We run connected-vehicle trials at road crossings that have no fixed signals. We need a mobile traffic signal robot: a hand-moved roadside unit that watches four approaches, signals to each, and broadcasts the signal timing by radio.

1. Volume: 40 units a year.
2. One person rolls it over paving and up 1 in 12 kerb ramps, and it stays put there when braked. Mass 180 kg at most.
3. With its sensors level and facing straight ahead, it passes our store's gate, 950 mm wide and 2,450 mm high.
4. It must not tip under 400 N at its handle, forwards or backwards, or in gusts of 14 m/s. In stronger wind we tie it up or bring it in. A 100 N bump at the sensors must neither tip it nor spoil their aim.
5. Each approach sees a red/green disc, an amber disc and a red/green left arrow, in standard 200 mm aspects at 250 mm pitch. Crossing roads never get green together. A fault gives flashing amber.
6. Each approach has our trial sensors (length x width x height): camera 173 x 86 x 84 mm, lidar 85 x 116 x 65 mm, radar 22 x 72 x 62 mm. The radio is 60 x 232 x 192 mm and weighs 2.3 kg, with 210 mm antennas on top. Every unit takes one M12 network cable that also powers it.
7. By hand, all sensors turn together 40° each way. Each approach's set tilts 25° down and 8° up.
8. It runs 12 hours without mains, and recharges from 230 V within 10 hours.
9. Outdoor use from -20 to 65 °C; cabinet to IP54.
10. It stands in public, so the power switch and all access must lock. One fitter changes a battery on site.

The maker is a small roadside-equipment firm with welding, machining, sheet and tube work and assembly in house. Outside suppliers do castings, mouldings, extrusions, coatings, electronics and cut seals.

---

**What can tip it**

The unit is tall and has to stay narrow, so I start with stability. Adding up the pieces gives about 160 kg, against a budget of 140 kg. I use 160 kg for the wheel loads and for tipping. The centre of mass lies about 690 mm up and 23 mm in front of the mast; both are estimates until a unit is weighed.

The rear swivels stand 245 mm behind the middle, and each wheel trails by 45 mm. When the machine is pushed forwards, the front wheels trail inwards. With the front swivels at 245 mm too, the centre of mass would lie 20 mm in front of the mast, and the front support only 245 - 45 - 20 = 180 mm from it. The righting moment would be 160 x 9.81 x 0.18 = 283 N m, and an estimated 271 N m once the machine leans on its springs, which is less than the handle below can put on it. The front swivels therefore stand at 285 mm. That gives 285 - 45 - 23 = 217 mm and 160 x 9.81 x 0.217 = 341 N m forwards, and 350 N m backwards.

This sets the handle's height. A comfortable bar at 1 m would put 400 N m on the machine and tip it. A low hoop on the cabinet, with its bar 689 mm up, makes 276 N m. Outriggers would widen the base, but they must be set at every stop, and by estimate the wind target is met without them.

**Weight low, lamps close in**

A cabinet of 780 x 700 x 395 mm carries a central mast. The batteries lie in front of the mast and the electronics behind it, so that they balance.

The four lamp stacks stand back to back round the mast. Their faces are 186 mm from its axis and the visors reach 369 mm. On 80 mm stand-off brackets the visors would reach 57 + 80 + 120 + 183 = 440 mm, 90 mm past the cabinet's front instead of 19 mm, and would take every knock. Between the lamp backs there is room for a 114.3 x 3 mm steel tube, with 9 mm to spare on each side.

A 100 N bump at 1.85 m puts about 146 N m on the mast at its lower 50 mm cable hole, or roughly 8 MPa. Even tripled at the hole's edge, that is 24 MPa against a yield of 235 MPa. The tube also carries thirteen network cables and four lamp trunks.

**Rolling on real paving**

Four rigid casters would rock on uneven slabs. I buy sprung swivel casters with 125 mm wheels and toggle brakes. Their springs float between about 25 and 61 kg a wheel, and each carries about 40 kg. The travel is only about 6 mm, which is enough for paving joints but not for kerbs.

On a 1 in 12 ramp the slope pulls with 160 x 9.81 x 0.083 = 130 N. With about 50 N of rolling drag, one person must push 180 N. HSE guidance gives a man about 100 N to keep a load moving, so a push assessment must show whether it needs a drive. Four brakes at an estimated 3 N m each hold 4 x 3 / 0.0625 = 192 N.

**Twelve hours of energy**

The sensors, radio and network switch draw 104 W, the computer 45 W, the lit lamps about 34 W, and the fan and monitor 6 W. I work with 190 W, before converter losses, so a shift takes 2.28 kWh. Lead-acid batteries, discharged by half at 35 Wh/kg, would weigh 130 kg. Two self-heating LiFePO4 batteries of 12.8 V and 150 Ah weigh 27 kg and hold 3.84 kWh; a shift takes 59% of it. A 20 A charger returns the 178 Ah in 9 hours.

The signal head blocks the way out at the top, and the equipment plate blocks the door. The batteries therefore ride on a sled that slides out through the right wall. It stops after 400 mm, where the near battery lifts off and the far one slides forward into its place. Each weighs 13.5 kg.

**Signals that fail to amber**

At 480 lamps a year I buy the housings, doors, lenses and visors of a standard 200 mm signal, and have only the LED boards made to order. A tie rod clamps two steel carriers onto an aluminium tube. The plastic housings are pressed only by a wave spring of 56 N, so they can grow with heat.

A changeover relay gives the green feed to one road only. A separate monitor reads all lamp returns. On a fault it drops two relays in series, either of which cuts every red and green, and a timer then flashes the ambers.

**Aiming, then staying aimed**

The sensor head is set by hand at each site, so it needs no slewing bearing. A bored sleeve stands on an acetal washer and turns on two PTFE bands round a machined spigot. Eight M8 screws clamp it. A 100 N sideways bump on a camera tilted fully down, about 415 mm out, makes 41.5 N m. At the spigot's 52.5 mm radius that is 790 N of friction, or about 0.7 kN of clamp force per screw at a friction of 0.15.

A ninth screw runs in a slot, limits the turn to 45° each way and keeps the head from lifting. Each sensor tray stands on two folded cheeks, which tilt 10° up and 30° down on a saddle and are clamped by six M6 screws.

**How the pieces are made**

At 40 a year nothing pays for tooling of its own. The cabinet is laser-cut sheet of 1.5 and 2 mm with rolled corners, welded to a frame of 30 x 30 x 2 mm tube. The mast and the hub are welded steel. The arms, trays and brackets are aluminium, to keep weight off the top. Spigot, sleeve and end bosses are turned. Most threads near welds are tapped after welding. Powder coats the outside, and zinc flake covers the sliding seats.

**Heat and rain**

A fan blows filtered air in. With about 80 W released inside and 60 m³/h through the filters, the rise is 80 / (0.33 x 60) = 4 K. At 65 °C outside, in shade, the cabinet reaches 69 °C; the batteries and the fan are rated to 75 °C and the computer to 74 °C. Sun is left out: 99 W of it inside would use up the computer's 5 K, so it must be worked out, and shaded off if need be. Closed-cell foam is squeezed by 30 to 36% at the door, covers and mast collar. Spacers set that squeeze under the screwed covers.

**Cables**

Each sensor has one cable. It hangs in a loop below its arm, enters the arm from underneath and runs down the mast to the switch. The camera's cable doubles back under its tray, which gives it the length for full tilt. In the lamps, the leads drip below their terminals.

**Building and servicing**

1. Weld and coat the cabinet, mast, hub and arms.
2. Fit the handle and casters, lower the mast through the deck, and close the opening with a two-piece collar.
3. Slide in the loaded sled unplugged and fit its stop screws through the rear opening. The equipment plate, wired on the bench, follows.
4. Plug in the batteries and close their cover.
5. Build the lamp stacks, then the sensor head.
6. Hang the door last.

For service, the rear door opens to 110° and its stay holds it there.

**Check against the brief**

- Volume: the untooled processes suit 40 a year; the shop's hours must still be added up.
- Mass: 160 kg by estimate as drawn, 20 kg above my budget; to be weighed. Whether the extending mast and any outriggers named below fit into the 20 kg left must still be added up.
- Moving and braking on 1 in 12: partly missed, the push open, the rest to be tested; 192 N of braking against 130 N. The brakes do not lock the swivels. It can thus swing downhill round its braked wheels, and needs casters that lock both.
- Gate, 950 x 2,450 mm: met; at most 841 mm wide, with the casters and brake pedals at their worst, and 2,192 mm high.
- Handle, 400 N: met on paper on the level, missed on the ramp. The springs give 6.5 mm over the 530 mm between front and rear wheels, and the centre of mass lies 590 mm above their pivots, so the lean carries it 6.5 / 530 x 590 = 7 mm outwards. That leaves 160 x 9.81 x 0.21 = 330 N m forwards and 339 N m backwards, against 276 N m. On a 1 in 12 ramp another 57 mm is lost, leaving 160 x 9.81 x 0.153 = 240 N m; the front and rear wheels must stand further apart. It must not be forced over a kerb by the handle. The front pedals reach up to 440 mm from the mast, 90 mm past the cabinet.
- Bump: no tipping, since 330 / 1.85 = 178 N. Holding the aim is to be tested.
- Gusts: tipping is estimated at 23 m/s, so 14 m/s makes 37% of that moment; to be tested.
- Signals: partly missed. Aspects and pitch are met at 200 and 250 mm, but a car close by can hide them, as told below; the bar on crossing greens and fault behaviour to be tested.
- Sensors, radio and network connections: met; drawn at the given sizes, with thirteen M12 cables on a 16-port switch.
- Aiming range: met, 45° each way, 30° down and 10° up, against 40°, 25° and 8°.
- Running and charging: not shown yet; 59% of charge and 9 hours leave out converter losses, battery heating and the charge's slow end. These must be added up for -20 °C, and a larger charger chosen if they pass 10 hours; to be measured.
- Temperature and IP54: to be tested, once the sun's heat is worked out.
- Locking: missed at the vents. The switch and door have keys. On plain screws the battery cover, lamp fronts, hub lid and mast collar would open with common tools, so all of them have pinned screws, the lamp fronts in a smaller size. The vent grilles still have plain screws and need pinned ones, and the buyer must say whether those count as locks.
- Battery change: met; one fitter lifts 13.5 kg at a time.

There are three more weak spots, all open. The handle is low for a tall person; the buyer must say if 689 mm will do. The top lens is centred only 1,345 mm up, so a car close by can hide the signals. A driver who misses a red can crash: an extending mast must lift the head above car roofs on site, with outriggers if the new wind and bump sums call for them. At full down-tilt the cameras reach about 415 mm from the mast, past the cabinet and at head height, so they need a soft guard.

The model that follows does not yet have the casters that lock both, the extending mast, the wheels further apart, the pinned vent screws or the soft guards. For the casters, a sprung one with such a lock must be found, and its hold on the ramp, its float and its reach at the gate checked. For the mast, the lift, its lock and the cables' slack must be worked out, and the wind, bump and 400 N sums repeated. All these changes must be made before release.

design.py (build123d, millimetres) builds the pieces and their assembly, and ends with product, the parts list, where each made piece names the folder of its shop programs. Its other words: bodies: what moves as one, the first standing still; joins: how the copies of a body hold; joints: a tree, each at 0 in the pose drawn; stops: copies that meet at the end of a range; loops: pins that close a linkage; followers: pushed along until they touch; rolls: how it runs on the floor; springs: their two ends; cables: drawn only; order: each copy with the way it comes from, and how far; show: about six seconds of the product at work; along: threaded on before the wire is fixed; yearly: how many are made in a year; spec: the ratings, loads, sizes and flows of such a product. Part 1 of 5:

FILE: design.py
"""Mobile traffic signal robot: a battery cabinet on four sprung casters, a mast, a four-way signal head and a sensor head."""

import functools
import math

from build123d import *


# ---------------------------------------------------------------- cabinet
CAB_L, CAB_W, CAB_H, CAB_R = 780, 700, 395, 30
CAB_Z = 215  # underside
DECK_Z = CAB_Z + CAB_H
WALL_T, FLOOR_T, DECK_T = 1.5, 2, 1.5
SEAM_Y = 310  # the rear wall is butt welded here and ground flush
FLOOR_Z = CAB_Z + FLOOR_T
BEAM, BEAM_T, BEAM_R = 30, 2, 3  # square tube of the frame
PAD_L, PAD_W, PLATE_T = 140, 104, 6
BEAM_Z = FLOOR_Z + PLATE_T  # underside of the floor beams
CROSS_X, TRIMMER_X = 115, 155  # beams under the mast bed and beside the deck's opening
FLOOR_BEAM_Y = (-275, 245)  # the front one lies 10 behind its swivels, clear of the battery cover's nuts
BED_Z = BEAM_Z + BEAM
HATCH = 208  # opening that the mast's foot passes
COLLAR, COLLAR_SEAM, COVER_T, COLLAR_SCREWS, BEAD = 270, 4, 2, (244, 120), 6
COLLAR_RELIEF, COLLAR_PLAY = 118, 2  # it clears the largest coated tube, which sets each half back by 1
LARGE_WASHER, THICK_WASHER = (18, 6.4, 1.6), (17, 6.4, 3)  # ISO 7093 and DIN 7349, M6: outside, bore, thickness
GASKET_T, GASKET_GAP = 2.5, 1.6  # closed-cell EPDM foam; its gap squeezes it by 36%
GASKET_SINK = 0.2  # it is drawn free, this far into the face that it sticks to
DRAINS, DRAIN_D = [(0, -310), (0, 160)], 12
HANDLE_X, HANDLE_Y, HANDLE_H = -303, 210, 92
HANDLE_D, HANDLE_T, HANDLE_R = 26, 2, 39
PLUG_L, PLUG_SEAT, KEY_HOLE = 20, (14.2, 1.5), 15  # the seat takes an O-ring 10 x 2

# ---------------------------------------------------------------- service door and what the right wall carries
OPENING_W, OPENING_H, OPENING_Z = 640, 318, 416
DOOR_W, DOOR_H, DOOR_DEEP, DOOR_T, DOOR_GAP = 684, 362, 7.5, 1.5, 1
DOOR_Y = CAB_W / 2 + DOOR_GAP + DOOR_DEEP  # outer face
FOAM_T, FOAM_W = 10, 12  # soft foam of 10 kPa, squeezed to 7 by about 240 N
RIB, RIB_T, DOOR_RIB_X, DOOR_RIB_UP = 20, 1.5, (-312, 200), 136  # square tubes that keep the door flat on its seal
DOOR_EARTH = (-280, -40)
HINGE_D, HINGE_L, HINGE_PIN, HINGE_LIFT, HINGE_RING, HINGE_PITCH = 12, 60, 7, 22, 1, 220
HINGE_X, HINGE_Y = -DOOR_W / 2 - HINGE_D / 2, CAB_W / 2 + HINGE_D / 2
LOCK_X, LOCK_UP, LOCK_D, LOCK_FLAT = OPENING_W / 2 - 60, OPENING_H / 2 - 36, 19, 16
LOCK_CAM, LOCK_CAM_T, LOCK_SQUARE, LOCK_WING = 44, 3, 5.5, (56, 14, 20)
CAM_LAND, CAM_RAMP, CAM_RAMP_ANGLE = 11, 20, 14  # it draws the door in by 4.8 over 30 degrees, with under 2 N m
DOOR_SWING = 110  # to the end of the stay, whose keyhole then drops over the post's step and holds the door both ways
STAY_W, STAY_T, STAY_EYE, STAY_PLAY = 22, 4, 16, 0.5
STAY_PIVOT, STAY_POST = (-235, DOOR_Y - DOOR_T - RIB / 2), (-90, 322)
STAY_STEPS = ((24, 2), (16, STAY_T), (10, 6), (16, 12))  # the post's flange, step, neck and collar: diameter, length
STAY_LUG_W, STAY_PIN, STAY_PIN_HOLE, SPLIT_PIN, SPLIT_PIN_AT = 24, (6, 30), 6.3, 1.6, 26.8  # clevis pin to ISO 2341
VENT_X, VENT_UP, GRILLE_T, GRILLE_SEAT = -200, 60, 8, 5
LOUVRE, LOUVRE_PITCH, LOUVRE_COUNT, LOUVRE_FALL = (92, 5), 9, 11, 40  # each slot falls outward by more than it is high
FAN, FAN_DEEP, FAN_FLANGE, FAN_HOLES, FAN_HOLE, FAN_BORE, FAN_HUB = 120, 25, 4, 105, 4.3, 116, 42
GUARD_WIRE, GUARD_PITCH = 1.6, 7
FAN_AT, ISOLATOR_AT, INLET_AT = (80, 490), (250, 500), (280, 330)  # y, z
ISOLATOR_D, ISOLATOR_L, ISOLATOR_STUDS, STUD_L = 56, 38, 32, 16  # M8 studs, with a barrier between them
KNOB_D, KNOB_SKIRT, KEY_AT, KEY_CAM, KEY_D, KEY_TOP = 52, (6.2, 11), 38, 30, 13, 27  # the lock below the knob turns its cam into a notch of the skirt
INLET_D, INLET_L = 24, 36
BAY, BAY_RIM = (190, 284), 24  # opening that the batteries slide through, and the rim of its cover

# ---------------------------------------------------------------- casters, as bought: x trails from the swivel, z rises from the floor
CASTER_X, CASTER_Y = 265, (-285, 245)  # front, rear: the front ones stand further out, against tipping forwards
CASTER_HEADINGS = (27, 28, 0, 3)  # from straight ahead, toward +x
TOP_L, TOP_W, TOP_HOLES = 140, 110, (110, 75)
TOP_Z = CAB_Z - PLATE_T
CROWN_D, CROWN_Z, KING_D = 76, (186, 204), 16  # the crown closes round two greased ball races
FORK_W, FORK_T, FORK_TOP = 64, 5, 196  # between the legs
NECK, NECK_Z, LEG_HOLE = (-31, 27), 163, (9, 132)
LEG_OUTLINE = [(NECK[0], NECK_Z, 4), (-60, 157, 10), (-79, 106, 8), (NECK[1], 63, 12)]
WHEEL_D, WHEEL_W, WHEEL_RIM, WHEEL_HUB = 125, 40, 92, 45
AXLE, PIVOT, STOP, BOLT_D = (45, WHEEL_D / 2), (-8, 97), (-24, 141), 10
SWING_T, SWING_OUTLINE = 4, [(-40, 152, 9), (-24, 84, 14), (47, 42, 14), (66, 60, 14), (56, 104, 10), (8, 110, 10), (-6, 158, 9)]
BOUNCE = (-3, 4)  # degrees of the swing arm about where it stands under 40 kg: 25 to 61 kg on the wheel
SPRING_Z, SPRING_ENDS, BRIDGE_H, BRIDGE_T = 119, (-62, -14), 26, 6
SPRING_D, SPRING_BORE = 25, 12.5  # die spring of 320 N/mm, 51 long when free
BRAKE_T, PEDAL_T, PEDAL_PLAY, RIVET_D = 2, 3, 0.5, 5
BRAKE_W = WHEEL_HUB + 2 * SWING_T  # inside the brake bracket
BRAKE_TOP, BRAKE_HOLES = 144, [(40, 99), (38, 81)]
BRAKE_OUTLINE = [(42, 130, 4), (25, 115, 6), (32, 50, 11), (58, 50, 11), (56, 102, 6), (74, 118, 4), (93, 106, 4), (103, 110, 4)]
BRAKE_ANGLE, PEDAL_OUT, PEDAL_R, PEDAL_SWING = 55, 85, 9.5, 62  # the pedal's pivot, from the axle; it is drawn set, and swings up
SHOE_HINGE, SHOE_TIP, SHOE_W, SHOE_T, SHOE_BITE = 38, 19, 32, 3, 2  # the shoe's own hinge takes the tread's drag either way
TOGGLE_D, TOGGLE_BOSS, PAST_CENTRE = 8, 6, 8  # the pedal's pin presses on the shoe, and stops so many degrees past centre
SHOE_SWING = (-0.3, 8)  # at the dead centre, and with the pedal up
RETURN_WIRE, RETURN_COIL, RETURN_LEG = 1.6, 8, 12  # the spring that lifts shoe and pedal, wound 25 degrees further than it sits
PEDAL_FRONT, PEDAL_SKIRT, TOE_TAB, TOE_TAB_W = 109, 106, (140, 95), 26  # the tab's lip is level when set, and 38 clear of the tread

# ---------------------------------------------------------------- mast
MAST_D, MAST_T, MAST_TOP = 114.3, 3, 1500  # tube to EN 10219; every seat that slides or turns on it is machined
MAST_HOLE, BED_HOLE = 114.7, 115.8  # the plates that are welded round it are cut to suit the batch; the bed takes any tube
FOOT, FOOT_T, FOOT_HOLES, MAST_PILOT = 200, 8, 160, 5  # the tube runs on through its foot, into the bed
FOOT_Z = BED_Z + PLATE_T
MAST_Z = FOOT_Z - MAST_PILOT
GUSSET_W, GUSSET_H = 40, 80
EXITS, EXIT_D = (390, 470), 50  # the lamps' and the sensors' cables leave toward the equipment plate, plugs and all
SPIGOT_D, SPIGOT_BORE, SPIGOT_OUT, SLEEVE_BORE = 105, 98, 110, 108  # both are turned and zinc coated, and never touch
GUIDE_D, GUIDE_W, GUIDE_T, GUIDE_GROOVE, GUIDE_HEIGHTS = 107.4, 9.5, 2.5, 9.7, (5, 96)  # PTFE rings to ISO 10766, above the seat
THRUST_T = 2  # the washer that the head stands on
SLEEVE_Z = MAST_TOP + THRUST_T
SPIGOT_COLLAR, SPIGOT_PILOT = (114, 26), (106.5, 20)  # the upper carrier lies on the collar, 7 below the seat; the pilot is loose in any tube
PAN, PAN_SLOT_W, PAN_STOP_L = 45, 10, 18
CARRIER_T, CARRIER_W, CARRIER_REACH, CARRIER_HUB = 4, 76, 168, 85

# ---------------------------------------------------------------- signal lamp, of bought 200 mm parts round the LED board: x across, y up, z out of the door's face
LAMP, LAMP_R, HEAD_Z = 250, 186, 720  # pitch, face from the mast's axis, underside of the head
LAMP_RIM, LAMP_DEEP, LAMP_BACK, LAMP_T = 27, 120, 104, 3
SHELL_T = 2.5  # lens, cup and visor
DRAFT, VISOR_DRAFT = 0.6, 1  # degrees
RIB_PITCH, RIB_COUNT, RIB_W, RIB_H = 12, 18, 2, 1.5
STACK_Z = -56  # the tie rod's axis
STACK_TUBE_D, STACK_TUBE_T, PEG_X, PEG_D = 16, 2, 25, 6
WIRE_WAY, WIRE_WAY_D, ENTRY_Y, ENTRY_D = (55, -62), 16, -70, 20
WIRE_COLLAR = (19.6, 6)  # on the roof; it stands up into the next section and keeps water out of the wire way
BRACE_X, BRACE = 34, [(112, -10), (98, -48), (45, LAMP_T - LAMP_DEEP)]  # ribs inside lead the boss's load from each end wall to the back
STRIP_X, STRIP_HOLES, STRIP_BOSS = -30, 48, 8
BOSS_D, BOSS_H = 76, 15
BOSS_BORE, PEG_HOLE, BOSS_POCKET = STACK_TUBE_D + 0.5, PEG_D - 0.1, (36, 7)
BOSS_DRAIN, STACK_SEAL, STACK_PIN_L = 4, 26, 24
STACK_SPRING, STACK_PLAY = (35, 27), 4  # it presses a stack with 56 N, and takes up 2 of tolerance and 1.6 of heat each way
CORNER, POCKET_D, POCKET_DEEP, POCKET_COLLAR = 111, 11, 5, (15, 3)  # door screws
LABEL_AT, LABEL = (75, -100), (36, 20)
PILOT_DEEP, WEEP_AT, WEEP_D = 12, (70, -14), 4
APERTURE, RING_T, RING_H, SEAT_H = 200, 4, 14, 8
LENS_FLANGE, LENS_RISE = 212, 24
LENS_Z = -SEAT_H - GASKET_GAP  # front of the lens's flange
CUP_Z = LENS_Z - SHELL_T - GASKET_GAP
CUP_D, CUP_BACK, CUP_EARS, CUP_SOCKET_X = 194, -44, 114, -45
CUP_EAR_W = 22
TRUNK, LAMP_LEAD = 7, 4  # cables to a stack and to a lamp
BOARD_D, BOARD_T, BOARD_Z = 186, 1.6, -27
BOARD_HOLES = [(84, 90), (84, 216), (84, 324)]  # radius, angle
LED_RINGS = [(21, 5, 9), (42, 10, 9), (63, 15, 9), (83, 20, 9)]  # radius, count, first angle
GREEN_RINGS = [(31, 9, 0), (52, 18, 0), (73, 24, 0)]
ARROW_STEP, ARROW_LEDS = 9, 7  # along each arm of a chevron
RED_ARROW = ((-82, -60), (-16, 0, 16), range(24, 81, 14))  # tips of the chevrons, rows and columns of the shaft
GREEN_ARROW = ((-71, -49), (-8, 8), range(17, 88, 14))
VISOR_L = 183
VISOR_OUTLINE = [(-98, -1), (-94, 46, 45), (56, VISOR_L, 70)]  # height, length, radius
VISOR_SCREWS, VISOR_SCREW_Z = (45, 135, 215, 325), 7
VISOR_HOLES = (3, 3.4)  # M3 in the door, and clear in the visor

# ---------------------------------------------------------------- sensor head: x out along an arm, y to its left
HUB, HUB_T, HUB_R, HUB_Z, HUB_H = 130, 6, 12, 1636, 100
RIM_Z = HUB_Z + PLATE_T + HUB_H
LID_Z = RIM_Z + PLATE_T + GASKET_GAP
HAND_HOLE, HAND_HOLE_R, LID_SCREWS = 110, 40, 102  # under the lid
CLAMP_PAD_W, CLAMP_PAD_H, CLAMP_PAD_T, CLAMP_Z, CLAMP_PITCH = 26, 86, 8, 1549, 52
POST_D, POST_H, POST_CAP_T = 57, 157, 8
LID_HOLE, GLAND_D = (32, 32), 20
ARM, ARM_T, ARM_R, ARM_Z, ARM_REACH = 40, 2, 3, 1696, 298
FLANGE_W, FLANGE_H, FLANGE_T, FLANGE_HOLES = 96, 88, 6, (64, 62)
ARM_ROOT = HUB / 2 + FLANGE_T
CABLE_HOLE, CABLE_HOLE_X = 25, 152
HUB_HOLE, BUNG_SQUEEZE = 30, 1  # the grommet in the flange plugs it
SENSOR_CABLE, LANE, LOOP_Z = 5.5, 6.5, 1653
LOOP, TIE_W, TIE_T = ((155, -116, 1725), (155, -83, 1689), (155, -50, LOOP_Z)), 3.6, 1.2  # the two black cables hang side by side
TIES = (-30, 22)  # along the loop, from its middle
SLACK_X, SLACK_Z = 218, 1783  # the camera's cable doubles back under the tray, which gives it the length for the full tilt
ARM_GUSSET = (42, 22)
TILT, TILT_RANGE = (230, 1763), (-10, 30)  # down is positive
TILT_R, TILT_SPREAD = 26, 45  # clamp screws about the pivot
SADDLE_L, SADDLE_W, SADDLE_T = 80, 90, 4
CRADLE_L, CRADLE_FOOT, CRADLE_DROP, BRACKET_T = 126, 64, 41, 3
CRADLE_HOLES, CRADLE_FLANGE = (90, 56), 32
CHEEK_PLAY, SHIM_T = 1.5, 0.5  # the loose cheek is pushed up to the saddle, whatever bends and coats add, and then screwed fast
TRAY_X, TRAY_Y, TRAY_Z, TRAY_T = (178, 293), (-203, 147), 1797, 6
TRAY_SLOTS, TRAY_SLOT = [(232, -170), (235, 135)], (40, 6)
CAMERA_AT, CAMERA, CAMERA_R, SHIELD_OUT = (175, -170), (173, 86, 84), 20, 22
CAMERA_HOLES = [(x, y) for x in (25, 85) for y in (-15, 15)]
LIDAR_AT, LIDAR = (206, 73), (85, 116, 65)
LIDAR_HOLES = [(x, y) for x in (14, 70) for y in (-13, 45)]
LIDAR_WINDOW, LIDAR_WINDOW_Y, LIDAR_PLUG = (82, 55), 13, (-33, 18)
RADAR_AT, RADAR, RADAR_HOLES = (300, -92, 1737), (22, 72, 62), (60, 70)
RADAR_BRACKET_W, RADAR_BRACKET_FOOT, RADAR_BRACKET_DROP = 78, 34, 104
RADAR_CABLE_Z, RADAR_CABLE_HOLE = 39, 18
RADAR_FOOT_HOLES = [(-24, -22), (-24, 22)]
RADIO_AT, RADIO = (-125, 1886), (60, 232, 192)  # x and z of its middle
RADIO_HOLES, RADIO_SEAM = (90, 110), 16
RADIO_SOCKETS = {1: (-90, -30, 30, 90), -1: (-90, -45, 45)}  # above, and below on both sides of the arm
RADIO_BRACKET_W, RADIO_BRACKET_T = 124, 5
ANTENNA_D, ANTENNA_SHORT, ANTENNA_LONG, ANTENNA_JOINT = 16, 210, 275, (93, 113)
TIMING_D, TIMING_L, TIMING_SEAM = 36, 66, 42
GNSS_D, GNSS_STEM, GNSS_STEM_D, GNSS_WINDOW = 96, 38, 50, (20, 30)
M12, M12_COLLAR, M12_THREAD = 12, 3, 8  # sockets to IEC 61076-2
PLUG_D, PLUG_NUT, PLUG_LONG, PLUG_BEND, PLUG_ARM = 15, 13, 45, 20, 26  # their moulded plugs, straight and angled

# ---------------------------------------------------------------- batteries and equipment
BATTERY, BATTERY_X, BATTERY_Y = (330, 172, 215), 165.5, -195  # group 31, end to end; in front, they balance the door and the equipment
POSTS, POST_RISE, POST_THREAD, TERMINAL_D = (120, 50), 18, 14, 20  # M8
DATA_SOCKETS, DATA_RISE = [(-14, -55), (14, -55)], 8
SLED_Z = BED_Z + WALL_T
BATTERY_Z = SLED_Z + WALL_T
TRAY_L, TRAY_RIM, TRAY_PLAY, KEEPER_W = 760, 34, 1, 20
SLED_W, SLED_END, SLED_FLANGE, SLED_SCREWS = BATTERY[1] + 4 + 2 * WALL_T, CAB_L / 2 + GASKET_GAP, 58, (140, 20)  # the screws' pitch and height
SLED_GRIP, SLED_WINDOW, TRAY_WINDOW = (100, 28), (280, 120), (180, 120)
SLED_STOP, SLED_PULL, SLED_SLOT = (-350, 17), 400, 7  # x and height of two screws that run in the tray's slots, hold the tail down and end the pull
TRAY_W = SLED_W + 2 * (TRAY_PLAY + WALL_T)
BAR_W, BAR_H, BAR_T, ROD_X, ROD_L = 46, 15, 2, 2 * BATTERY_X + 9, 230
BAR_Z = BATTERY_Z + BATTERY[2]
BATTERY_PLUG, BATTERY_PLUG_X, BATTERY_PLUG_HOLES, BATTERY_POLES = (40, 35, 16), 215, 19, 16  # each half of the 50 A pair
TAB_T, BATTERY_LUG_L, MAIN_FUSE, MAIN_FUSE_OUT = 2, 26, 22, 32
CLIPS, CLIP_W, CLIP_T = {"Lead clip": 5, "Mains clip": 6, "Supply clip": 8}, 10, 1.2  # nylon P-clips by their bores
BAR_CLIPS = [(-40, -14, 90), (110, -14, 90), (-10, 14, -90), (80, 14, -90)]  # where the cable runs, and the way to the stud
WALL_CLIPS = [(-40, 564, 90), (120, 564, 90), (-50, 410, 0), (130, 304, 90)]
FLOOR_CLIPS = {"Lead clip": [(250, 305, 90)], "Mains clip": [(215, 330, -90)]}
CHARGER, CHARGER_Y, CHARGER_HOLES = (180, 84, 44), 303, (196, 60)
EARTH_AT, BOND_AT = (150, 284), (-270, 320)  # studs for the mains earth and for the strap to the door
LUG_W, LUG_H, LUG_HOLE, LUG_X = 30, 40, 28, (CROSS_X, 279)  # below, above
PANEL_W, PANEL_H, PANEL_T, PANEL_RIM = 600, 300, 2, 14
PANEL_Y = HANDLE_Y + PLATE_T + PANEL_T  # the face that carries the units
LUG_Z = (BED_Z + LUG_HOLE, DECK_Z - DECK_T - BEAM - LUG_HOLE)
PANEL_Z = sum(LUG_Z) / 2
# on the plate, as seen through the door: x to the right, y up, z toward the door
WINDOW, WINDOW_Y = (190, 52), -4
SWITCH_AT, SWITCH, SWITCH_HOLES = (0, 92), (200, 94, 44), (216, 70)
PORT_PITCH, PORT_ROWS, SOCKET_L = 22, (-14, 14), 14
COMPUTER_AT, COMPUTER, COMPUTER_HOLES = (225, 10), (130, 190, 60), (80, 206)
SWITCH_AIR, COMPUTER_AIR = (170, 60), (90, 160)  # openings that let air reach their backs
FUSES_AT, FUSES, FUSES_HOLES = (-195, -98), (100, 60, 32), (116, 76)
RAIL_AT, RAIL, RAIL_HOLES = (-210, 62), (150, 35, 7.5), 130  # top-hat rail to EN 60715
CONVERTER_X, CONVERTER = -250, (40, 125, 100)
STABILISER_X, STABILISER = -208, (32, 125, 100)
MONITOR_X, MONITOR = -168, (35, 90, 60)
CONTROLLER_AT, CONTROLLER, CONTROLLER_HOLES, STANDOFF_H = (0, -91), (200, 96), (190, 86), 10
FACE_PLUGS = (-66, -22, 22, 66)  # the controller's terminal for each face
SUPPLY_PLUG_Y, SERIAL_PLUG_Y, MONITOR_PLUG = -24, -12, (38, -39)

# ---------------------------------------------------------------- standard parts
# Screws in tapped metal that have no lock washer or lock nut are set with thread lock; on the covers it also seals the thread.
# The visors' screws have a nylon patch instead, which spares the plastic.
# The lamp doors' screws are ordered with a pinned five-lobed socket.
STANDARD = {
    "Caster bolt": "ISO4017 M10x25",
    "Handle screw": "ISO4762 M8x20", "Handle seal": "ORING 10x2",
    "Cover spacer": "ISO7089 M6", "Sled screw": "ISO7380 M6x12", "Sled nut": "CLINCH M6", "Sled stop screw": "ISO4762 M6x12",
    "Clip stud": "STUD M4x12", "Clip washer": "ISO7089 M4", "Clip nut": "ISO10511 M4", "Stay washer": "NYLON M6", "Stay screw": "ISO4762 M6x30",
    "Foot bolt": "ISO4017 M12x25", "Battery rod": f"ROD M6x{ROD_L}", "Battery bar nut": "ISO10511 M6", "Terminal screw": "ISO4762 M8x16",
    "Plug stud": "STUD M3x25", "Plug nut": "ISO10511 M3", "Stud nut": "ISO10511 M8",
    "Charger screw": "ISO7380 M4x12", "Charger nut": "ISO10511 M4", "Unit screw": "ISO4762 M4x8", "Rail screw": "ISO7380 M4x6",
    "Unit nut": "CLINCH M4", "Standoff nut": "CLINCH M3",
    "Controller screw": "ISO4762 M3x6", "Plate screw": "ISO4762 M6x10", "Earth nut": "ISO10511 M6", "Fan screw": "ISO7380 M4x40", "Fan nut": "ISO10511 M4",
    "Vent screw": "ISO7380 M4x14", "Vent nut": "ISO10511 M4", "Cam screw": "ISO7380 M4x8",
    "Tie rod": "ROD M10x825", "Tie rod washer": "ISO7089 M10", "Tie rod nut": "ISO10511 M10",
    "Lamp door screw": "TAPPING 4.2x13", "Cup screw": "TAPPING 3.5x9.5", "Board screw": "TAPPING 2.9x9.5",
    "Visor screw": "ISO7380 M3x6", "Strip screw": "TAPPING 2.9x9.5",
    "Pan clamp screw": "ISO4762 M8x20", "Pan lock nut": "ISO4035 M8", "Pan stop screw": f"ISO4762 M8x{PAN_STOP_L}", "Lid spacer": "ISO7089 M6",
    "Arm screw": "ISO4762 M6x14", "Tilt screw": "ISO4762 M6x18", "Tilt washer": "ISO7089 M6", "Tilt nut": "ISO10511 M6",
    "Tray screw": "ISO4762 M5x8", "Sensor screw": "ISO4762 M4x14", "Radar screw": "ISO4762 M4x10", "Radio screw": "ISO4762 M6x14",
}
CAP_HEADS = {3: (5.5, 2.5), 4: (7, 3), 5: (8.5, 4), 6: (10, 5), 8: (13, 6)}  # head, key
BUTTON_HEADS = {3: (5.7, 1.65, 2), 4: (7.6, 2.2, 2.5), 6: (10.5, 3.3, 4)}  # head, height, key
PAN_HEADS = {2.9: (5.5, 2.4), 3.5: (6.6, 2.9), 4.2: (8, 3.5)}
HEXAGONS = {  # flats, head, nut, nut with insert
    3: (5.5, 2, 2.4, 4), 4: (7, 2.8, 3.2, 5), 6: (10, 4, 5.2, 7), 8: (13, 5.3, 6.8, 9.2), 10: (16, 6.4, 8.4, 11.4), 12: (18, 7.5, 10.8, 14.4)}
WASHERS = {4: (4.3, 9, 0.8), 6: (6.4, 12, 1.6), 10: (10.5, 20, 2)}
LOCK_WASHERS = {  # DIN 127 B: outside, bore, thickness
    "Arm lock washer": (11.8, 6.1, 1.6), "Stop lock washer": (14.8, 8.1, 2), "Terminal lock washer": (14.8, 8.1, 2), "Caster lock washer": (18.1, 10.2, 2.2)}
CLINCH_NUTS = {3: (4.2, 6.3, 1.5), 4: (5.4, 7.9, 2), 6: (8.7, 11, 4)}  # hole, body, height
WELD_NUTS = {6: (8, 0.75, 11, 5), 10: (12.5, 1.15, 17, 8), 12: (14.8, 1.4, 19, 10)}  # DIN 929: hole, centring collar, flats, height
WELD_NUT_HOLE = WELD_NUTS[6][0]

UP = (Align.CENTER, Align.CENTER, Align.MIN)
DOWN = (Align.CENTER, Align.CENTER, Align.MAX)
SIDES = (-1, 1)


# ================================================================ outlines
def polar(radius, angle, centre=(0, 0)):
    return centre[0] + radius * math.cos(math.radians(angle)), centre[1] + radius * math.sin(math.radians(angle))


def bearing_of(point, centre):
    return math.degrees(math.atan2(point[1] - centre[1], point[0] - centre[0]))


def grid(pitch, centre=(0, 0)):
    """The four corners of a hole pattern."""
    return [(centre[0] + i * pitch[0] / 2, centre[1] + j * pitch[1] / 2) for i in SIDES for j in SIDES]


def outline(*corners):
    """A polygon; a corner (x, y, r) is rounded."""
    with BuildSketch() as shape:
        Polygon(*[c[:2] for c in corners], align=None)
        for x, y, radius in (c for c in corners if len(c) == 3):
            fillet(shape.vertices().sort_by_distance((x, y, 0))[0], radius)
    return shape.sketch


def channel(width, height, t):
    """Section of a folded U that opens upward, by its outside sizes; the inside radius is t."""
    half = width / 2
    return outline((-half, height), (-half, 0, 2 * t), (half, 0, 2 * t), (half, height), (half - t, height), (half - t, t, t), (t - half, t, t), (t - half, height))


def angle(foot, height, t, bend=1):
    """Section of a folded L with its outer corner at the origin; the inside radius is bend times t."""
    return outline((0, height), (0, 0, (bend + 1) * t), (foot, 0), (foot, t), (t, t, bend * t), (t, height))


def arc_slot(centre, radius, start, end, width, pin):
    """A slot whose ends meet a pin at the angles start and end."""
    short = math.degrees((width - pin) / 2 / radius)
    with BuildSketch() as slot:
        with BuildLine(mode=Mode.PRIVATE) as path:
            CenterArc(centre, radius, start + short, end - start - 2 * short)
        SlotArc(path.wire(), width)
    return slot.sketch


def draft(height, degrees=DRAFT):
    return height * math.tan(math.radians(degrees))


def square_tube(size, wall, radius, length):
    with BuildPart() as tube:
        with BuildSketch():
            RectangleRounded(size, size, radius)
            RectangleRounded(size - 2 * wall, size - 2 * wall, radius - wall, mode=Mode.SUBTRACT)
        extrude(amount=length)
    return tube.part


def ring(outside, bore, length):
    with BuildPart() as tube:
        Cylinder(outside / 2, length, align=UP)
        Cylinder(bore / 2, length, align=UP, mode=Mode.SUBTRACT)
    return tube.part


def turned(*corners):
    """A body of revolution about z from its half section (radius, z)."""
    with BuildPart() as body:
        with BuildSketch(Plane.XZ):
            add(outline(*corners))
        revolve(axis=Axis.Z)
    return body.part


def pan(length, width, height, t):
    """A folded pan by its outside sizes, with open corners."""
    with BuildPart() as folded:
        with BuildSketch(Plane.XZ):
            add(channel(length, height, t))
        extrude(amount=width / 2 - 3 * t, both=True)
        with BuildSketch(Plane.YZ):
            add(channel(width, height, t))
        extrude(amount=length / 2 - 3 * t, both=True)
    return folded.part


# ================================================================ standard parts
def screw(d, length, head, key=0):
    """A shank below z = 0 under a turned head, with a hexagon socket."""
    top, tip = max(c[1] for c in head), min(0.6, 0.12 * d)
    with BuildPart() as part:
        add(turned((0, -length), (d / 2 - tip, -length), (d / 2, tip - length), (d / 2, 0), *head, (0, top)))
        if key:
            with BuildSketch(Plane.XY.offset(top)):
                RegularPolygon(key / 2, 6, major_radius=False)
            extrude(amount=-0.55 * top, mode=Mode.SUBTRACT)
    return part.part


def pinned_socket(radius, top):
    """What is cut from a head: the pin keeps common keys out; the five lobes are drawn as a pentagon."""
    with BuildPart() as socket:
        with BuildSketch(Plane.XY.offset(top)):
            RegularPolygon(radius, 5)
            Circle(radius / 3, mode=Mode.SUBTRACT)
        extrude(amount=-0.55 * top)
    return socket.part


def hexagon(flats, height, bore=0):
    corner, bevel = flats / math.sqrt(3) + 0.1, 0.062 * flats
    with BuildPart() as part:
        with BuildSketch():
            RegularPolygon(flats / 2, 6, major_radius=False)
        extrude(amount=height)
        edge = flats / 2 - 0.1
        add(turned((bore / 2, 0), (edge, 0), (corner, bevel), (corner, height - bevel), (edge, height), (bore / 2, height)), mode=Mode.INTERSECT)
    return part.part


@functools.cache
def make_standard(name):
    """A screw, nut, washer, O-ring, stud or rod by its designation in STANDARD."""
    kind, size = STANDARD[name].split()
    d, length = ([float(v) for v in size.lstrip("M").split("x")] + [0])[:2]
    with BuildPart() as part:
        if kind == "ISO4762":
            head, key = CAP_HEADS[d]
            add(screw(d, length, [(head / 2, 0), (head / 2, 0.9 * d), (0.45 * head, d)], key))
        elif kind == "ISO7380":
            head, high, key = BUTTON_HEADS[d]
            add(screw(d, length, [(head / 2, 0), (head / 2, 0.15 * high), (0.42 * head, 0.55 * high), (0.62 * key, high)], key))
        elif kind == "TAPPING":
            head, high = PAN_HEADS[d]
            add(turned((0, -length), (0.1 * d, -length), (d / 2, 0.8 * d - length), (d / 2, 0), (head / 2, 0), (head / 2, 0.58 * high), (0.33 * head, high), (0, high)))
            if name == "Lamp door screw":
                add(pinned_socket(1.9, high), mode=Mode.SUBTRACT)
            else:
                with Locations((0, 0, high)):
                    Box(0.8 * d, 0.2 * d, high, mode=Mode.SUBTRACT)
                    Box(0.2 * d, 0.8 * d, high, mode=Mode.SUBTRACT)
        elif kind == "ISO4017":
            add(hexagon(*HEXAGONS[d][:2]))
            add(turned((0, -length), (d / 2 - 0.6, -length), (d / 2, 0.6 - length), (d / 2, 0), (0, 0)))
        elif kind == "ISO10511":
            flats, _, high, over_insert = HEXAGONS[d]
            add(hexagon(flats, high, d))
            add(turned((d / 2, high), (0.47 * flats, high), (0.4 * flats, over_insert), (d / 2, over_insert)))
        elif kind == "ISO4035":
            add(hexagon(HEXAGONS[d][0], d / 2, d))
        elif kind in ("ISO7089", "NYLON"):
            bore, outside, thick = WASHERS[d]
            add(ring(outside, bore, thick))
        elif kind == "CLINCH":
            hole, body, high = CLINCH_NUTS[d]
            add(turned((d / 2, -0.9), (hole / 2, -0.9), (hole / 2, 0), (body / 2, 0), (body / 2, high), (d / 2, high)))
        elif kind == "STUD":
            add(turned((0, 0), (d / 2, 0), (d / 2, length - 0.36), (d / 2 - 0.36, length), (0, length)))
        elif kind == "ORING":
            Torus((d + length) / 2, length / 2)
        else:
            Cylinder(d / 2, length, align=DOWN)
    return part.part


def make_lock_washer(name):
    return ring(*LOCK_WASHERS[name])  # pressed flat and drawn without its split


GROMMETS = {  # hole, bore, flange, panel, skin that closes the bore
    "Mast entry grommet": (ENTRY_D, TRUNK, 23.5, 4.5, 0), "Lamp entry grommet": (ENTRY_D, TRUNK, 24, LAMP_T, 0),
    **dict.fromkeys(("Lamp blanking grommet", "Wire way grommet"), (ENTRY_D, 14, 24, LAMP_T, 0.6))}


def grommet(hole, bore, flange, panel, skin=0):
    """Rubber grommet on a panel that lies below z = 0."""
    rim = flange / 2
    face = [(0, 2), (0, 2 - skin), (bore / 2, 2 - skin)] if skin else [(bore / 2, 2)]
    return turned((bore / 2, -panel - 2), (rim, -panel - 2, 0.8), (rim, -panel, 0.8), (hole / 2, -panel), (hole / 2, 0), (rim, 0, 0.8), (rim, 2, 0.8), *face)


def make_grommet(name):
    return grommet(*GROMMETS[name])


def three_way(blank):
    """It grips three cables side by side. It is slit, to go round them once their plugs have passed the hole; the slits are left out."""
    with BuildPart() as sealed:
        add(blank)
        with GridLocations(LANE, 0, 3, 1):
            Cylinder(SENSOR_CABLE / 2, 40, mode=Mode.SUBTRACT)
    return sealed.part


def make_arm_grommet():
    return three_way(grommet(CABLE_HOLE, 0, 31, ARM_T))


def make_flange_grommet():
    hole, plug, end = CABLE_HOLE / 2, HUB_HOLE / 2 + BUNG_SQUEEZE, -FLANGE_T - HUB_T
    lead_in = [(plug - 2 * BUNG_SQUEEZE, end), (plug, end + 2 * BUNG_SQUEEZE)]
    return three_way(turned((0, end), *lead_in, (plug, -FLANGE_T), (hole, -FLANGE_T), (hole, 0), (hole + 1.5, 0), (hole + 1.5, 2, 0.8), (0, 2)))


def make_mast_exit_grommet():
    """Edge trim, which follows the tube; the origin lies on the mast's axis."""
    with BuildPart() as trim:
        for proud, outside in ((0, EXIT_D), (2, EXIT_D + 6), (-MAST_T, EXIT_D + 6)):
            with BuildPart():
                with BuildSketch(Plane.XZ):
                    Circle(outside / 2)
                    Circle(EXIT_D / 2 - 2, mode=Mode.SUBTRACT)
                extrude(amount=-MAST_D)
                with Locations((0, 0, -EXIT_D)):
                    add(ring(MAST_D + 2 * proud, MAST_D + 2 * proud - 2 * (2 if proud else MAST_T), 2 * EXIT_D), mode=Mode.INTERSECT)
    return trim.part


def make_drain_plug():
    with BuildPart() as plug:
        add(grommet(DRAIN_D, 6, DRAIN_D + 3, FLOOR_T, 1))  # a baffle and a fine mesh close it to spray and dust
        with PolarLocations(6, 2):
            Box(7, 3, 2, align=UP, mode=Mode.SUBTRACT)  # water enters at the floor's level
    return plug.part


def make_lid_gland():
    """Its insert is split, and its bore without the insert passes an M12 plug."""
    bore, thread = SENSOR_CABLE / 2, GLAND_D / 2
    with BuildPart() as gland:
        add(turned((bore, -8), (thread, -8), (thread, 8), (11.5, 8), (11.5, 22, 5), (7, 27), (bore, 27)))
        add(hexagon(24, 5, GLAND_D))
    return gland.part


def m12_socket():
    """A threaded socket on its collar, which stands on z = 0."""
    return turned((0, 0), (8, 0), (8, M12_COLLAR), (M12 / 2, M12_COLLAR), (M12 / 2, M12_COLLAR + M12_THREAD), (0, M12_COLLAR + M12_THREAD))


def m12_plug(length, tail):
    """The coupling nut stands on z = 0."""
    return turned((M12 / 2, 0), (PLUG_D / 2, 0), (PLUG_D / 2, PLUG_NUT), (6.5, PLUG_NUT), (6.5, length - 12), (tail / 2, length), (0, length),
                  (0, M12_THREAD + 1), (M12 / 2, M12_THREAD + 1))


def make_network_plug():
    return m12_plug(PLUG_LONG, 9)


def angled_plug():
    """The cable leaves along x."""
    with BuildPart() as plug:
        add(m12_plug(PLUG_BEND + 6.5, 12))
        with Locations((0, 0, PLUG_BEND)):
            Cone(5.5, 4.5, PLUG_ARM, rotation=(0, 90, 0), align=UP)
    return plug.part


def make_sensor_plug():
    return angled_plug()


def make_lamp_plug():
    return angled_plug()


def make_cable_tie():
    with BuildPart() as tie:
        with BuildSketch():
            SlotOverall(2 * (SENSOR_CABLE + TIE_T), SENSOR_CABLE + 2 * TIE_T)
            SlotOverall(2 * SENSOR_CABLE - 0.6, SENSOR_CABLE - 0.6, mode=Mode.SUBTRACT)  # drawn tight into the two sheaths
        extrude(amount=TIE_W / 2, both=True)
        with Locations((0, SENSOR_CABLE / 2 + 2.6, 0)):
            Box(6.4, 4.6, 6.2)
    return tie.part


def clip_reach(name):
    """From the cable's axis to the stud."""
    return CLIPS[name] / 2 + 8


def clip_studs(name, clips):
    return [polar(clip_reach(name), way, (x, y)) for x, y, way in clips]


def make_clip(name):
    """The cable runs along y; the legs are drawn pressed together."""
    bore, reach = CLIPS[name] / 2, clip_reach(name)
    with BuildPart() as clip:
        with BuildSketch(Plane.XZ):
            Rectangle(reach + CLIP_W / 2, 2 * CLIP_T, align=(Align.MIN, Align.MIN))
            with Locations((0, bore + CLIP_T)):
                Circle(bore + CLIP_T)
                Circle(bore, mode=Mode.SUBTRACT)
        extrude(amount=CLIP_W / 2, both=True)
        fillet(clip.edges().filter_by(Axis.Z).group_by(Axis.X)[-1], 0.4 * CLIP_W)
        with Locations((reach, 0)):
            Cylinder(2.2, 2 * CLIP_T, align=UP, mode=Mode.SUBTRACT)
    return clip.part


# ================================================================ cabinet
CASTER_CENTRES = [(i * CASTER_X, y) for y in CASTER_Y for i in SIDES]
CASTER_HOLES = [hole for centre in CASTER_CENTRES for hole in grid(TOP_HOLES, centre)]
COLLAR_HOLES = grid(COLLAR_SCREWS) + grid(COLLAR_SCREWS[::-1])
BAY_AT = (BATTERY_Y, BED_Z + BAY[1] / 2)
COVER = (BAY[0] + 2 * BAY_RIM, BAY[1] + 2 * BAY_RIM)
COVER_HOLES = [(i * (BAY[0] + BAY_RIM) / 2, j * (BAY[1] + BAY_RIM) / 2) for i in (-1, 0, 1) for j in (-1, 0, 1) if i or j]
LONG_BEAM_L = CAB_L - 2 * WALL_T - 0.4
CROSS_BEAM_L, TRIMMER_L = FLOOR_BEAM_Y[1] - FLOOR_BEAM_Y[0] - BEAM, 2 * HANDLE_Y - BEAM


def cabinet_inside():
    with BuildSketch() as inside:
        RectangleRounded(CAB_L - 2 * WALL_T - 0.2, CAB_W - 2 * WALL_T - 0.2, CAB_R - WALL_T - 0.1)
    return inside.sketch


def cabinet_skin(way):
    """The walls in front of the seam (way -1) or behind it (way 1)."""
    with BuildPart() as skin:
        with BuildSketch():
            RectangleRounded(CAB_L, CAB_W, CAB_R)
            RectangleRounded(CAB_L - 2 * WALL_T, CAB_W - 2 * WALL_T, CAB_R - WALL_T, mode=Mode.SUBTRACT)
            with Locations((0, SEAM_Y + way * CAB_W / 2)):
                Rectangle(2 * CAB_L, CAB_W, mode=Mode.INTERSECT)
        extrude(amount=CAB_H)
    return skin.part


def keyed_hole(d, flats):
    """A panel hole with two flats, which keep a threaded barrel from turning."""
    with BuildSketch() as hole:
        Circle(d / 2 + 0.15)
        Rectangle(2 * d, flats + 0.3, mode=Mode.INTERSECT)
    return hole.sketch


def make_cabinet_wall():
    with BuildPart() as wall:
        add(cabinet_skin(-1))
        with BuildSketch(Plane.YZ.offset(CAB_L / 2)):
            with Locations((FAN_AT[0], FAN_AT[1] - CAB_Z)):
                Circle(FAN_BORE / 2)
                with GridLocations(FAN_HOLES, FAN_HOLES, 2, 2):
                    Circle(2.25)
            for (y, z), d in ((ISOLATOR_AT, ISOLATOR_D), (INLET_AT, INLET_D)):
                with Locations((y, z - CAB_Z)):
                    add(keyed_hole(d, d - 2))
            with Locations((BAY_AT[0], BAY_AT[1] - CAB_Z)):
                RectangleRounded(*BAY, 8)
                with Locations(*COVER_HOLES):
                    Circle(WELD_NUT_HOLE / 2)
            with Locations((0, -CAB_Z)), Locations(*clip_studs("Supply clip", WALL_CLIPS)):
                Circle(2)
        extrude(amount=-WALL_T, mode=Mode.SUBTRACT)
    return wall.part


def make_rear_wall():
    with BuildPart() as wall:
        add(cabinet_skin(1))
        with BuildSketch(Plane.XZ.offset(-CAB_W / 2)):
            with Locations((0, OPENING_Z - CAB_Z)):
                RectangleRounded(OPENING_W, OPENING_H, 8)
        extrude(amount=WALL_T, mode=Mode.SUBTRACT)
    return wall.part


def make_floor():
    studs = [stud for name, clips in FLOOR_CLIPS.items() for stud in clip_studs(name, clips)]
    with BuildPart() as floor:
        with BuildSketch():
            add(cabinet_inside())
            for holes, d in ((CASTER_HOLES, 11), (DRAINS, DRAIN_D), (grid(CHARGER_HOLES, (0, CHARGER_Y)), 4.5), (studs, 4)):
                with Locations(*holes):
                    Circle(d / 2, mode=Mode.SUBTRACT)
        extrude(amount=FLOOR_T)
    return floor.part


def make_deck():
    with BuildPart() as deck:
        with BuildSketch():
            add(cabinet_inside())
            RectangleRounded(HATCH, HATCH, 8, mode=Mode.SUBTRACT)
            with Locations(*COLLAR_HOLES):
                Circle(WELD_NUT_HOLE / 2, mode=Mode.SUBTRACT)
            with Locations((HANDLE_X, -HANDLE_Y), (HANDLE_X, HANDLE_Y)):
                Circle(4.5, mode=Mode.SUBTRACT)
        extrude(amount=DECK_T)
    return deck.part


def make_caster_pad():
    with BuildPart() as pad:
        with BuildSketch():
            RectangleRounded(PAD_L, PAD_W, 8)
            with Locations(*grid(TOP_HOLES)):
                Circle(WELD_NUTS[10][0] / 2, mode=Mode.SUBTRACT)
        extrude(amount=PLATE_T)
    return pad.part


def make_floor_beam():
    return square_tube(BEAM, BEAM_T, BEAM_R, LONG_BEAM_L)


def make_cross_beam():
    return square_tube(BEAM, BEAM_T, BEAM_R, CROSS_BEAM_L)


def make_deck_beam():
    with BuildPart() as beam:
        add(square_tube(BEAM, BEAM_T, BEAM_R, LONG_BEAM_L))
        with Locations((0, 0, LONG_BEAM_L / 2 + HANDLE_X)):
            Cylinder(4.5, 2 * BEAM, rotation=(90, 0, 0), mode=Mode.SUBTRACT)  # handle screw
            Cylinder(KEY_HOLE / 2, BEAM, rotation=(90, 0, 0), align=UP, mode=Mode.SUBTRACT)  # its head passes the lower wall
    return beam.part


def make_deck_trimmer():
    return square_tube(BEAM, BEAM_T, BEAM_R, TRIMMER_L)


def make_mast_bed():
    with BuildPart() as bed:
        with BuildSketch():
            RectangleRounded(2 * CROSS_X, FOOT, 6)
            Circle(BED_HOLE / 2, mode=Mode.SUBTRACT)
            with GridLocations(FOOT_HOLES, FOOT_HOLES, 2, 2):
                Circle(WELD_NUTS[12][0] / 2, mode=Mode.SUBTRACT)
        extrude(amount=PLATE_T)
    return bed.part


def weld_nut(d):
    hole, collar, flats, height = WELD_NUTS[d]
    with BuildPart() as nut:
        with Locations((0, 0, -height)):
            add(hexagon(flats, 2 * height, d))
        split(bisect_by=Plane.XY)  # the face that is welded has no chamfer
        add(turned((d / 2, -collar), (hole / 2 - 0.05, -collar), (hole / 2 - 0.05, 0), (d / 2, 0)))
    return nut.part


def make_weld_nut():
    return weld_nut(12)


def make_caster_nut():
    return weld_nut(10)


def make_battery_rod_nut():
    return weld_nut(6)


def make_sled_stop_nut():
    return weld_nut(6)


def make_collar_nut():
    return weld_nut(6)


def make_cover_nut():
    return weld_nut(6)


def make_plate_lug():
    with BuildPart() as lug:
        with BuildSketch():
            add(outline((-LUG_W / 2, 0), (LUG_W / 2, 0), (LUG_W / 2, LUG_H, 6), (-LUG_W / 2, LUG_H, 6)))
            with Locations((0, LUG_HOLE)):
                Circle(3, mode=Mode.SUBTRACT)  # M6
        extrude(amount=PLATE_T)
    return lug.part


def make_battery_tray():
    """It guides the sled."""
    with BuildPart() as tray:
        with BuildSketch(Plane.YZ):
            add(channel(TRAY_W, TRAY_RIM, WALL_T))
        extrude(amount=TRAY_L / 2, both=True)
        with BuildSketch():
            with GridLocations(250, 0, 3, 1):
                RectangleRounded(*TRAY_WINDOW, 20)
        extrude(amount=WALL_T, mode=Mode.SUBTRACT)
        with BuildSketch(Plane.XZ):
            with Locations((SLED_STOP[0] + SLED_PULL / 2 - 2, WALL_T + SLED_STOP[1])):
                SlotCenterToCenter(SLED_PULL + 3, SLED_SLOT)
        extrude(amount=TRAY_W, both=True, mode=Mode.SUBTRACT)
    return tray.part


def make_sled_keeper():
    """It lies across the tray's rims, and holds the sled's far end down."""
    with BuildPart() as keeper:
        with BuildSketch():
            RectangleRounded(KEEPER_W, TRAY_W + 12, 3)
        extrude(amount=COVER_T)
    return keeper.part


RODS_X = (-ROD_X, ROD_X)
SLED_HOLES = [(i * SLED_SCREWS[0] / 2, SLED_SCREWS[1]) for i in SIDES]


def make_battery_sled():
    """Its near end is screwed to the cover. At its stop the near battery stands outside and lifts off; the far one then slides forward into that place."""
    rim, tail = TRAY_RIM - WALL_T - 0.5, -TRAY_L / 2
    with BuildPart() as sled:
        with BuildSketch(Plane.YZ.offset(tail)):
            add(channel(SLED_W, rim, WALL_T))
        extrude(amount=SLED_END - 3 * WALL_T - tail)
        with BuildSketch(Plane((SLED_END, 0, 0), x_dir=(-1, 0, 0), z_dir=(0, 1, 0))):
            add(angle(20, SLED_FLANGE, WALL_T))
        extrude(amount=SLED_W / 2 - 3 * WALL_T, both=True)
        with BuildSketch(Plane.XZ):
            add(outline((tail, rim - 6), (tail + 10, rim), (tail, rim)))  # leads in under the keeper
            with Locations(SLED_STOP):
                Circle(WELD_NUT_HOLE / 2)
        extrude(amount=SLED_W, both=True, mode=Mode.SUBTRACT)
        with BuildSketch():
            with GridLocations(2 * BATTERY_X, 0, 2, 1):
                RectangleRounded(*SLED_WINDOW, 20)
            with Locations(*[(x, 0) for x in RODS_X]):
                Circle(WELD_NUT_HOLE / 2)
        extrude(amount=WALL_T, mode=Mode.SUBTRACT)
        with BuildSketch(Plane.YZ.offset(SLED_END)):
            with Locations(*SLED_HOLES):
                Circle(CLINCH_NUTS[6][0] / 2)
            with Locations((0, SLED_FLANGE / 2)):
                SlotOverall(*SLED_GRIP)  # for the hand
        extrude(amount=-WALL_T, mode=Mode.SUBTRACT)
    return sled.part


PLUG_STUDS = [(BATTERY_PLUG[0] * 0.7, i * BATTERY_PLUG_HOLES / 2) for i in SIDES]


def make_battery_bar():
    """Its far end is a fork, which comes out from under its nut once the near nut is off. The lock nuts take 1 N m, which spares the batteries' lids."""
    with BuildPart() as bar:
        with BuildSketch(Plane.YZ):
            add(channel(BAR_W, BAR_H, BAR_T))
        extrude(amount=ROD_X + 12, both=True)
        with BuildSketch():
            with Locations(*[(x, 0) for x in RODS_X]):
                Circle(3.5)
            with Locations((-ROD_X, 0)):
                Rectangle(BAR_W, 7, align=(Align.MAX, Align.CENTER))
            with Locations((BATTERY_PLUG_X, 0)), Locations(*PLUG_STUDS):
                Circle(1.5)
            with Locations(*clip_studs("Lead clip", BAR_CLIPS)):
                Circle(2)
        extrude(amount=BAR_T, mode=Mode.SUBTRACT)
    return bar.part


def cover_gasket(outside, inside, holes, radius=8, spacer=WASHERS[6][1]):
    """A foam frame that grips the spacers which the cover's screws seat on."""
    with BuildPart() as gasket:
        with BuildSketch():
            RectangleRounded(*outside, 12)
            RectangleRounded(*inside, radius, mode=Mode.SUBTRACT)
            with Locations(*holes):
                Circle(spacer / 2 - 0.2, mode=Mode.SUBTRACT)
        extrude(amount=GASKET_T)
    return gasket.part


COVER_SLED_HOLES = [(y, SLED_Z + z - BAY_AT[1]) for y, z in SLED_HOLES]


def make_battery_cover():
    with BuildPart() as cover:
        with BuildSketch():
            RectangleRounded(*COVER, 12)
            with Locations(*COVER_HOLES, *COVER_SLED_HOLES):
                Circle(3.5, mode=Mode.SUBTRACT)
        extrude(amount=COVER_T)
    return cover.part


def make_cover_gasket():
    return cover_gasket(COVER, BAY, COVER_HOLES)

def security_screw(length):
    """An M6 button head screw with a pinned socket."""
    head, high, key = BUTTON_HEADS[6]
    with BuildPart() as part:
        add(screw(6, length, [(head / 2, 0), (head / 2, 0.15 * high), (0.42 * head, 0.55 * high), (0.62 * key, high)]))
        add(pinned_socket(2.4, high), mode=Mode.SUBTRACT)
    return part.part


def make_cover_screw():
    return security_screw(12)


def make_collar_screw():
    return security_screw(16)


def make_lid_screw():
    return security_screw(20)


def make_handle():
    top = HANDLE_H - HANDLE_D / 2
    with BuildPart() as handle:
        with BuildLine(Plane.YZ) as path:
            FilletPolyline((-HANDLE_Y, 0), (-HANDLE_Y, top), (HANDLE_Y, top), (HANDLE_Y, 0), radius=HANDLE_R)
        with BuildSketch():
            with Locations((0, -HANDLE_Y)):
                Circle(HANDLE_D / 2)
                Circle(HANDLE_D / 2 - HANDLE_T, mode=Mode.SUBTRACT)
        sweep(path=path.wire())
    return handle.part


def make_handle_plug():
    outside, (seat, deep) = HANDLE_D / 2 - HANDLE_T - 0.1, PLUG_SEAT
    groove = [(outside - HANDLE_T, 0), (outside, HANDLE_T)]  # for the weld, which is dressed flush
    return turned((4, deep), (seat / 2, deep), (seat / 2, 0.3), (seat / 2 + 0.3, 0), *groove, (outside, PLUG_L - 1), (outside - 1, PLUG_L), (4, PLUG_L))  # M8 through


def make_mast_collar():
    """Half of it. Once the foot is bolted down, each half is pushed on until the two flats of its vee meet the mast, to steady it and close the deck's opening."""
    with BuildSketch() as vee:
        Circle(COLLAR_RELIEF / 2)
        Rectangle(MAST_D, MAST_D, rotation=45, mode=Mode.INTERSECT)
    with BuildPart() as collar:
        with BuildSketch():
            RectangleRounded(COLLAR, COLLAR, 12)
            add(vee.sketch, mode=Mode.SUBTRACT)
            with Locations(*COLLAR_HOLES):
                Circle(3 + COLLAR_PLAY, mode=Mode.SUBTRACT)
            with Locations((0, (COLLAR + COLLAR_SEAM) / 2)):
                Rectangle(COLLAR, COLLAR, mode=Mode.INTERSECT)
        extrude(amount=COVER_T)
    return collar.part


def make_collar_bead():
    """Sealant round the mast and in the seam between the collar's halves."""
    with BuildPart() as bead:
        Box(COLLAR, COLLAR_SEAM, COVER_T, align=DOWN)
        Cylinder(MAST_D / 2, COVER_T, align=DOWN, mode=Mode.SUBTRACT)
        add(turned((MAST_D / 2, 0), (MAST_D / 2 + BEAD, 0), (MAST_D / 2, BEAD)))
    return bead.part


def make_collar_gasket():
    return cover_gasket((COLLAR, COLLAR), (HATCH + 4, HATCH + 4), COLLAR_HOLES, spacer=LARGE_WASHER[0])


def make_collar_spacer():
    return ring(*LARGE_WASHER)


def make_collar_washer():
    return ring(*THICK_WASHER)


# ================================================================ service door: z = 0 is its outer face, z points into the cabinet
def make_service_door():
    with BuildPart() as door:
        add(pan(DOOR_W, DOOR_H, DOOR_DEEP, DOOR_T))
        with BuildSketch():
            with GridLocations(0, 2 * LOCK_UP, 1, 2), Locations((LOCK_X, 0)):
                add(keyed_hole(LOCK_D, LOCK_FLAT), rotation=90)
            with Locations((VENT_X, VENT_UP)):
                Circle(FAN_BORE / 2)
                with GridLocations(FAN_HOLES, FAN_HOLES, 2, 2):
                    Circle(2.25)
        extrude(amount=DOOR_T, mode=Mode.SUBTRACT)
    return door.part


def make_door_rib():
    with BuildPart() as rib:
        add(square_tube(RIB, RIB_T, 2 * RIB_T, DOOR_RIB_X[1] - DOOR_RIB_X[0]))
        with Locations((0, 0, STAY_PIVOT[0] - DOOR_RIB_X[0])):
            Cylinder(STAY_PIN_HOLE / 2, RIB, rotation=(0, 90, 0), mode=Mode.SUBTRACT)
    return rib.part


HINGE = (HINGE_X, HINGE_Y)
OPEN_PIVOT = polar(math.dist(STAY_PIVOT, HINGE), bearing_of(STAY_PIVOT, HINGE) + DOOR_SWING, HINGE)
STAY_Z = OPENING_Z + DOOR_RIB_UP + RIB / 2 + WASHERS[6][2]
STAY_POST_Z, STAY_POST_L = STAY_Z - STAY_STEPS[0][1] - STAY_STEPS[1][1], sum(length for _, length in STAY_STEPS)
STAY_LUG_Y = (HANDLE_Y + BEAM / 2 - STAY_POST[1], CAB_W / 2 - WALL_T - 0.1 - STAY_POST[1])


def make_door_stay():
    """The origin is its pivot. It is lifted off the post's step to shut the door."""
    _, (step, _), (neck, _), _ = STAY_STEPS
    start, keyhole = math.dist(STAY_PIVOT, STAY_POST) - 4, math.dist(OPEN_PIVOT, STAY_POST) - (step + STAY_PLAY - neck) / 2
    half = [(-STAY_EYE / 2, STAY_EYE / 2, 6), (start - STAY_W, STAY_W / 2), (keyhole, STAY_W / 2)]
    with BuildPart() as stay:
        with BuildSketch():
            add(outline(*[(x, -y, *r) for x, y, *r in half], *half[::-1]))
            with Locations((keyhole, 0)):
                Circle((step + STAY_W - neck) / 2 + 1)
                Circle((step + STAY_PLAY) / 2, mode=Mode.SUBTRACT)
            with Locations(((start + keyhole) / 2, 0)):
                SlotCenterToCenter(keyhole - start, neck + STAY_PLAY, mode=Mode.SUBTRACT)
            Circle(STAY_PIN_HOLE / 2, mode=Mode.SUBTRACT)
        extrude(amount=STAY_T)
    return stay.part


def make_stay_post():
    corners, z = [], 0
    for d, length in STAY_STEPS:
        corners += [(d / 2, z), (d / 2, z + length)]
        z += length
    return turned((STAY_PIN_HOLE / 2, 0), *corners, (STAY_PIN_HOLE / 2, z))


def make_stay_lug():
    """It spans from the deck beam to the rear wall; the origin is the post's axis."""
    with BuildPart() as lug:
        with BuildSketch():
            with Locations((0, sum(STAY_LUG_Y) / 2)):
                Rectangle(STAY_LUG_W, STAY_LUG_Y[1] - STAY_LUG_Y[0])
            Circle(3, mode=Mode.SUBTRACT)  # M6
        extrude(amount=PLATE_T)
    return lug.part


def make_stay_pin():
    with BuildPart() as pin:
        add(screw(*STAY_PIN, [(5, 0), (5, 1), (4, 2)]))
        with Locations((0, 0, -SPLIT_PIN_AT)):
            Cylinder(SPLIT_PIN / 2, 2 * STAY_PIN[0], rotation=(0, 90, 0), mode=Mode.SUBTRACT)
    return pin.part


def make_split_pin():
    """With its legs opened; its half-round wire is drawn flat."""
    wire, half = 0.35 * SPLIT_PIN, STAY_PIN[0] / 2 + 0.5
    with BuildPart() as pin:
        with BuildSketch():
            Rectangle(2 * half + wire, 2 * wire)
            with Locations((half, 0)):
                for i in SIDES:
                    Rectangle(STAY_PIN[0], wire, rotation=60 * i, align=(Align.MIN, Align.CENTER))
            with Locations((-half - 1.1, 0)):
                Circle(1.35)
                Circle(1.35 - wire, mode=Mode.SUBTRACT)
        extrude(amount=0.5, both=True)
    return pin.part


def make_door_seal():
    with BuildPart() as seal:
        with BuildSketch():
            RectangleRounded(OPENING_W + 6 + 2 * FOAM_W, OPENING_H + 6 + 2 * FOAM_W, 10 + FOAM_W)
            RectangleRounded(OPENING_W + 6, OPENING_H + 6, 10, mode=Mode.SUBTRACT)
        extrude(amount=FOAM_T)
    return seal.part


def hinge_barrel(way):
    """Half a barrel of the weld-on hinge, which lies on z = 0 along y; way -1 is the lower half."""
    long = (HINGE_L - HINGE_RING) / 2
    with BuildPart() as half:
        with Locations(Location((0, way * (HINGE_L - long) / 2, HINGE_D / 2), (90, 0, 0))):
            Cylinder(HINGE_D / 2, long)
        fillet(half.edges().filter_by(GeomType.CIRCLE).sort_by(lambda e: way * e.center().Y)[-1], HINGE_D * 0.36)
    return half.part


def make_hinge_pin_half():
    with BuildPart() as half:
        add(hinge_barrel(-1))
        with Locations(Location((0, (HINGE_LIFT - HINGE_RING) / 2, HINGE_D / 2), (90, 0, 0))):
            Cylinder(HINGE_PIN / 2, HINGE_LIFT + HINGE_RING)
        chamfer(half.edges().filter_by(GeomType.CIRCLE).sort_by(Axis.Y)[-1], HINGE_PIN * 0.15)
    return half.part


def make_hinge_socket_half():
    with BuildPart() as half:
        add(hinge_barrel(1))
        with Locations(Location((0, HINGE_LIFT / 2, HINGE_D / 2), (90, 0, 0))):
            Cylinder(HINGE_PIN / 2 + 0.1, HINGE_LIFT + 2, mode=Mode.SUBTRACT)
    return half.part


def make_hinge_ring():
    with BuildPart() as washer:
        with Locations(Location((0, 0, HINGE_D / 2), (90, 0, 0))):
            Cylinder(HINGE_D / 2, HINGE_RING - 0.04)
            Cylinder(HINGE_PIN / 2 + 0.1, HINGE_RING, mode=Mode.SUBTRACT)
    return washer.part


def panel_barrel(d, flats, length, head, head_height):
    """A threaded barrel with two flats, below a head that stands on z = 0."""
    with BuildPart() as barrel:
        Cylinder(d / 2, length, align=DOWN)
        Box(d, flats, 2 * length, mode=Mode.INTERSECT)
        add(turned((0, 0), (head / 2, 0), (head / 2, head_height - 1), (head / 2 - 1, head_height), (0, head_height)))
    return barrel.part


LOCK_GRIP = DOOR_DEEP + DOOR_GAP + WALL_T
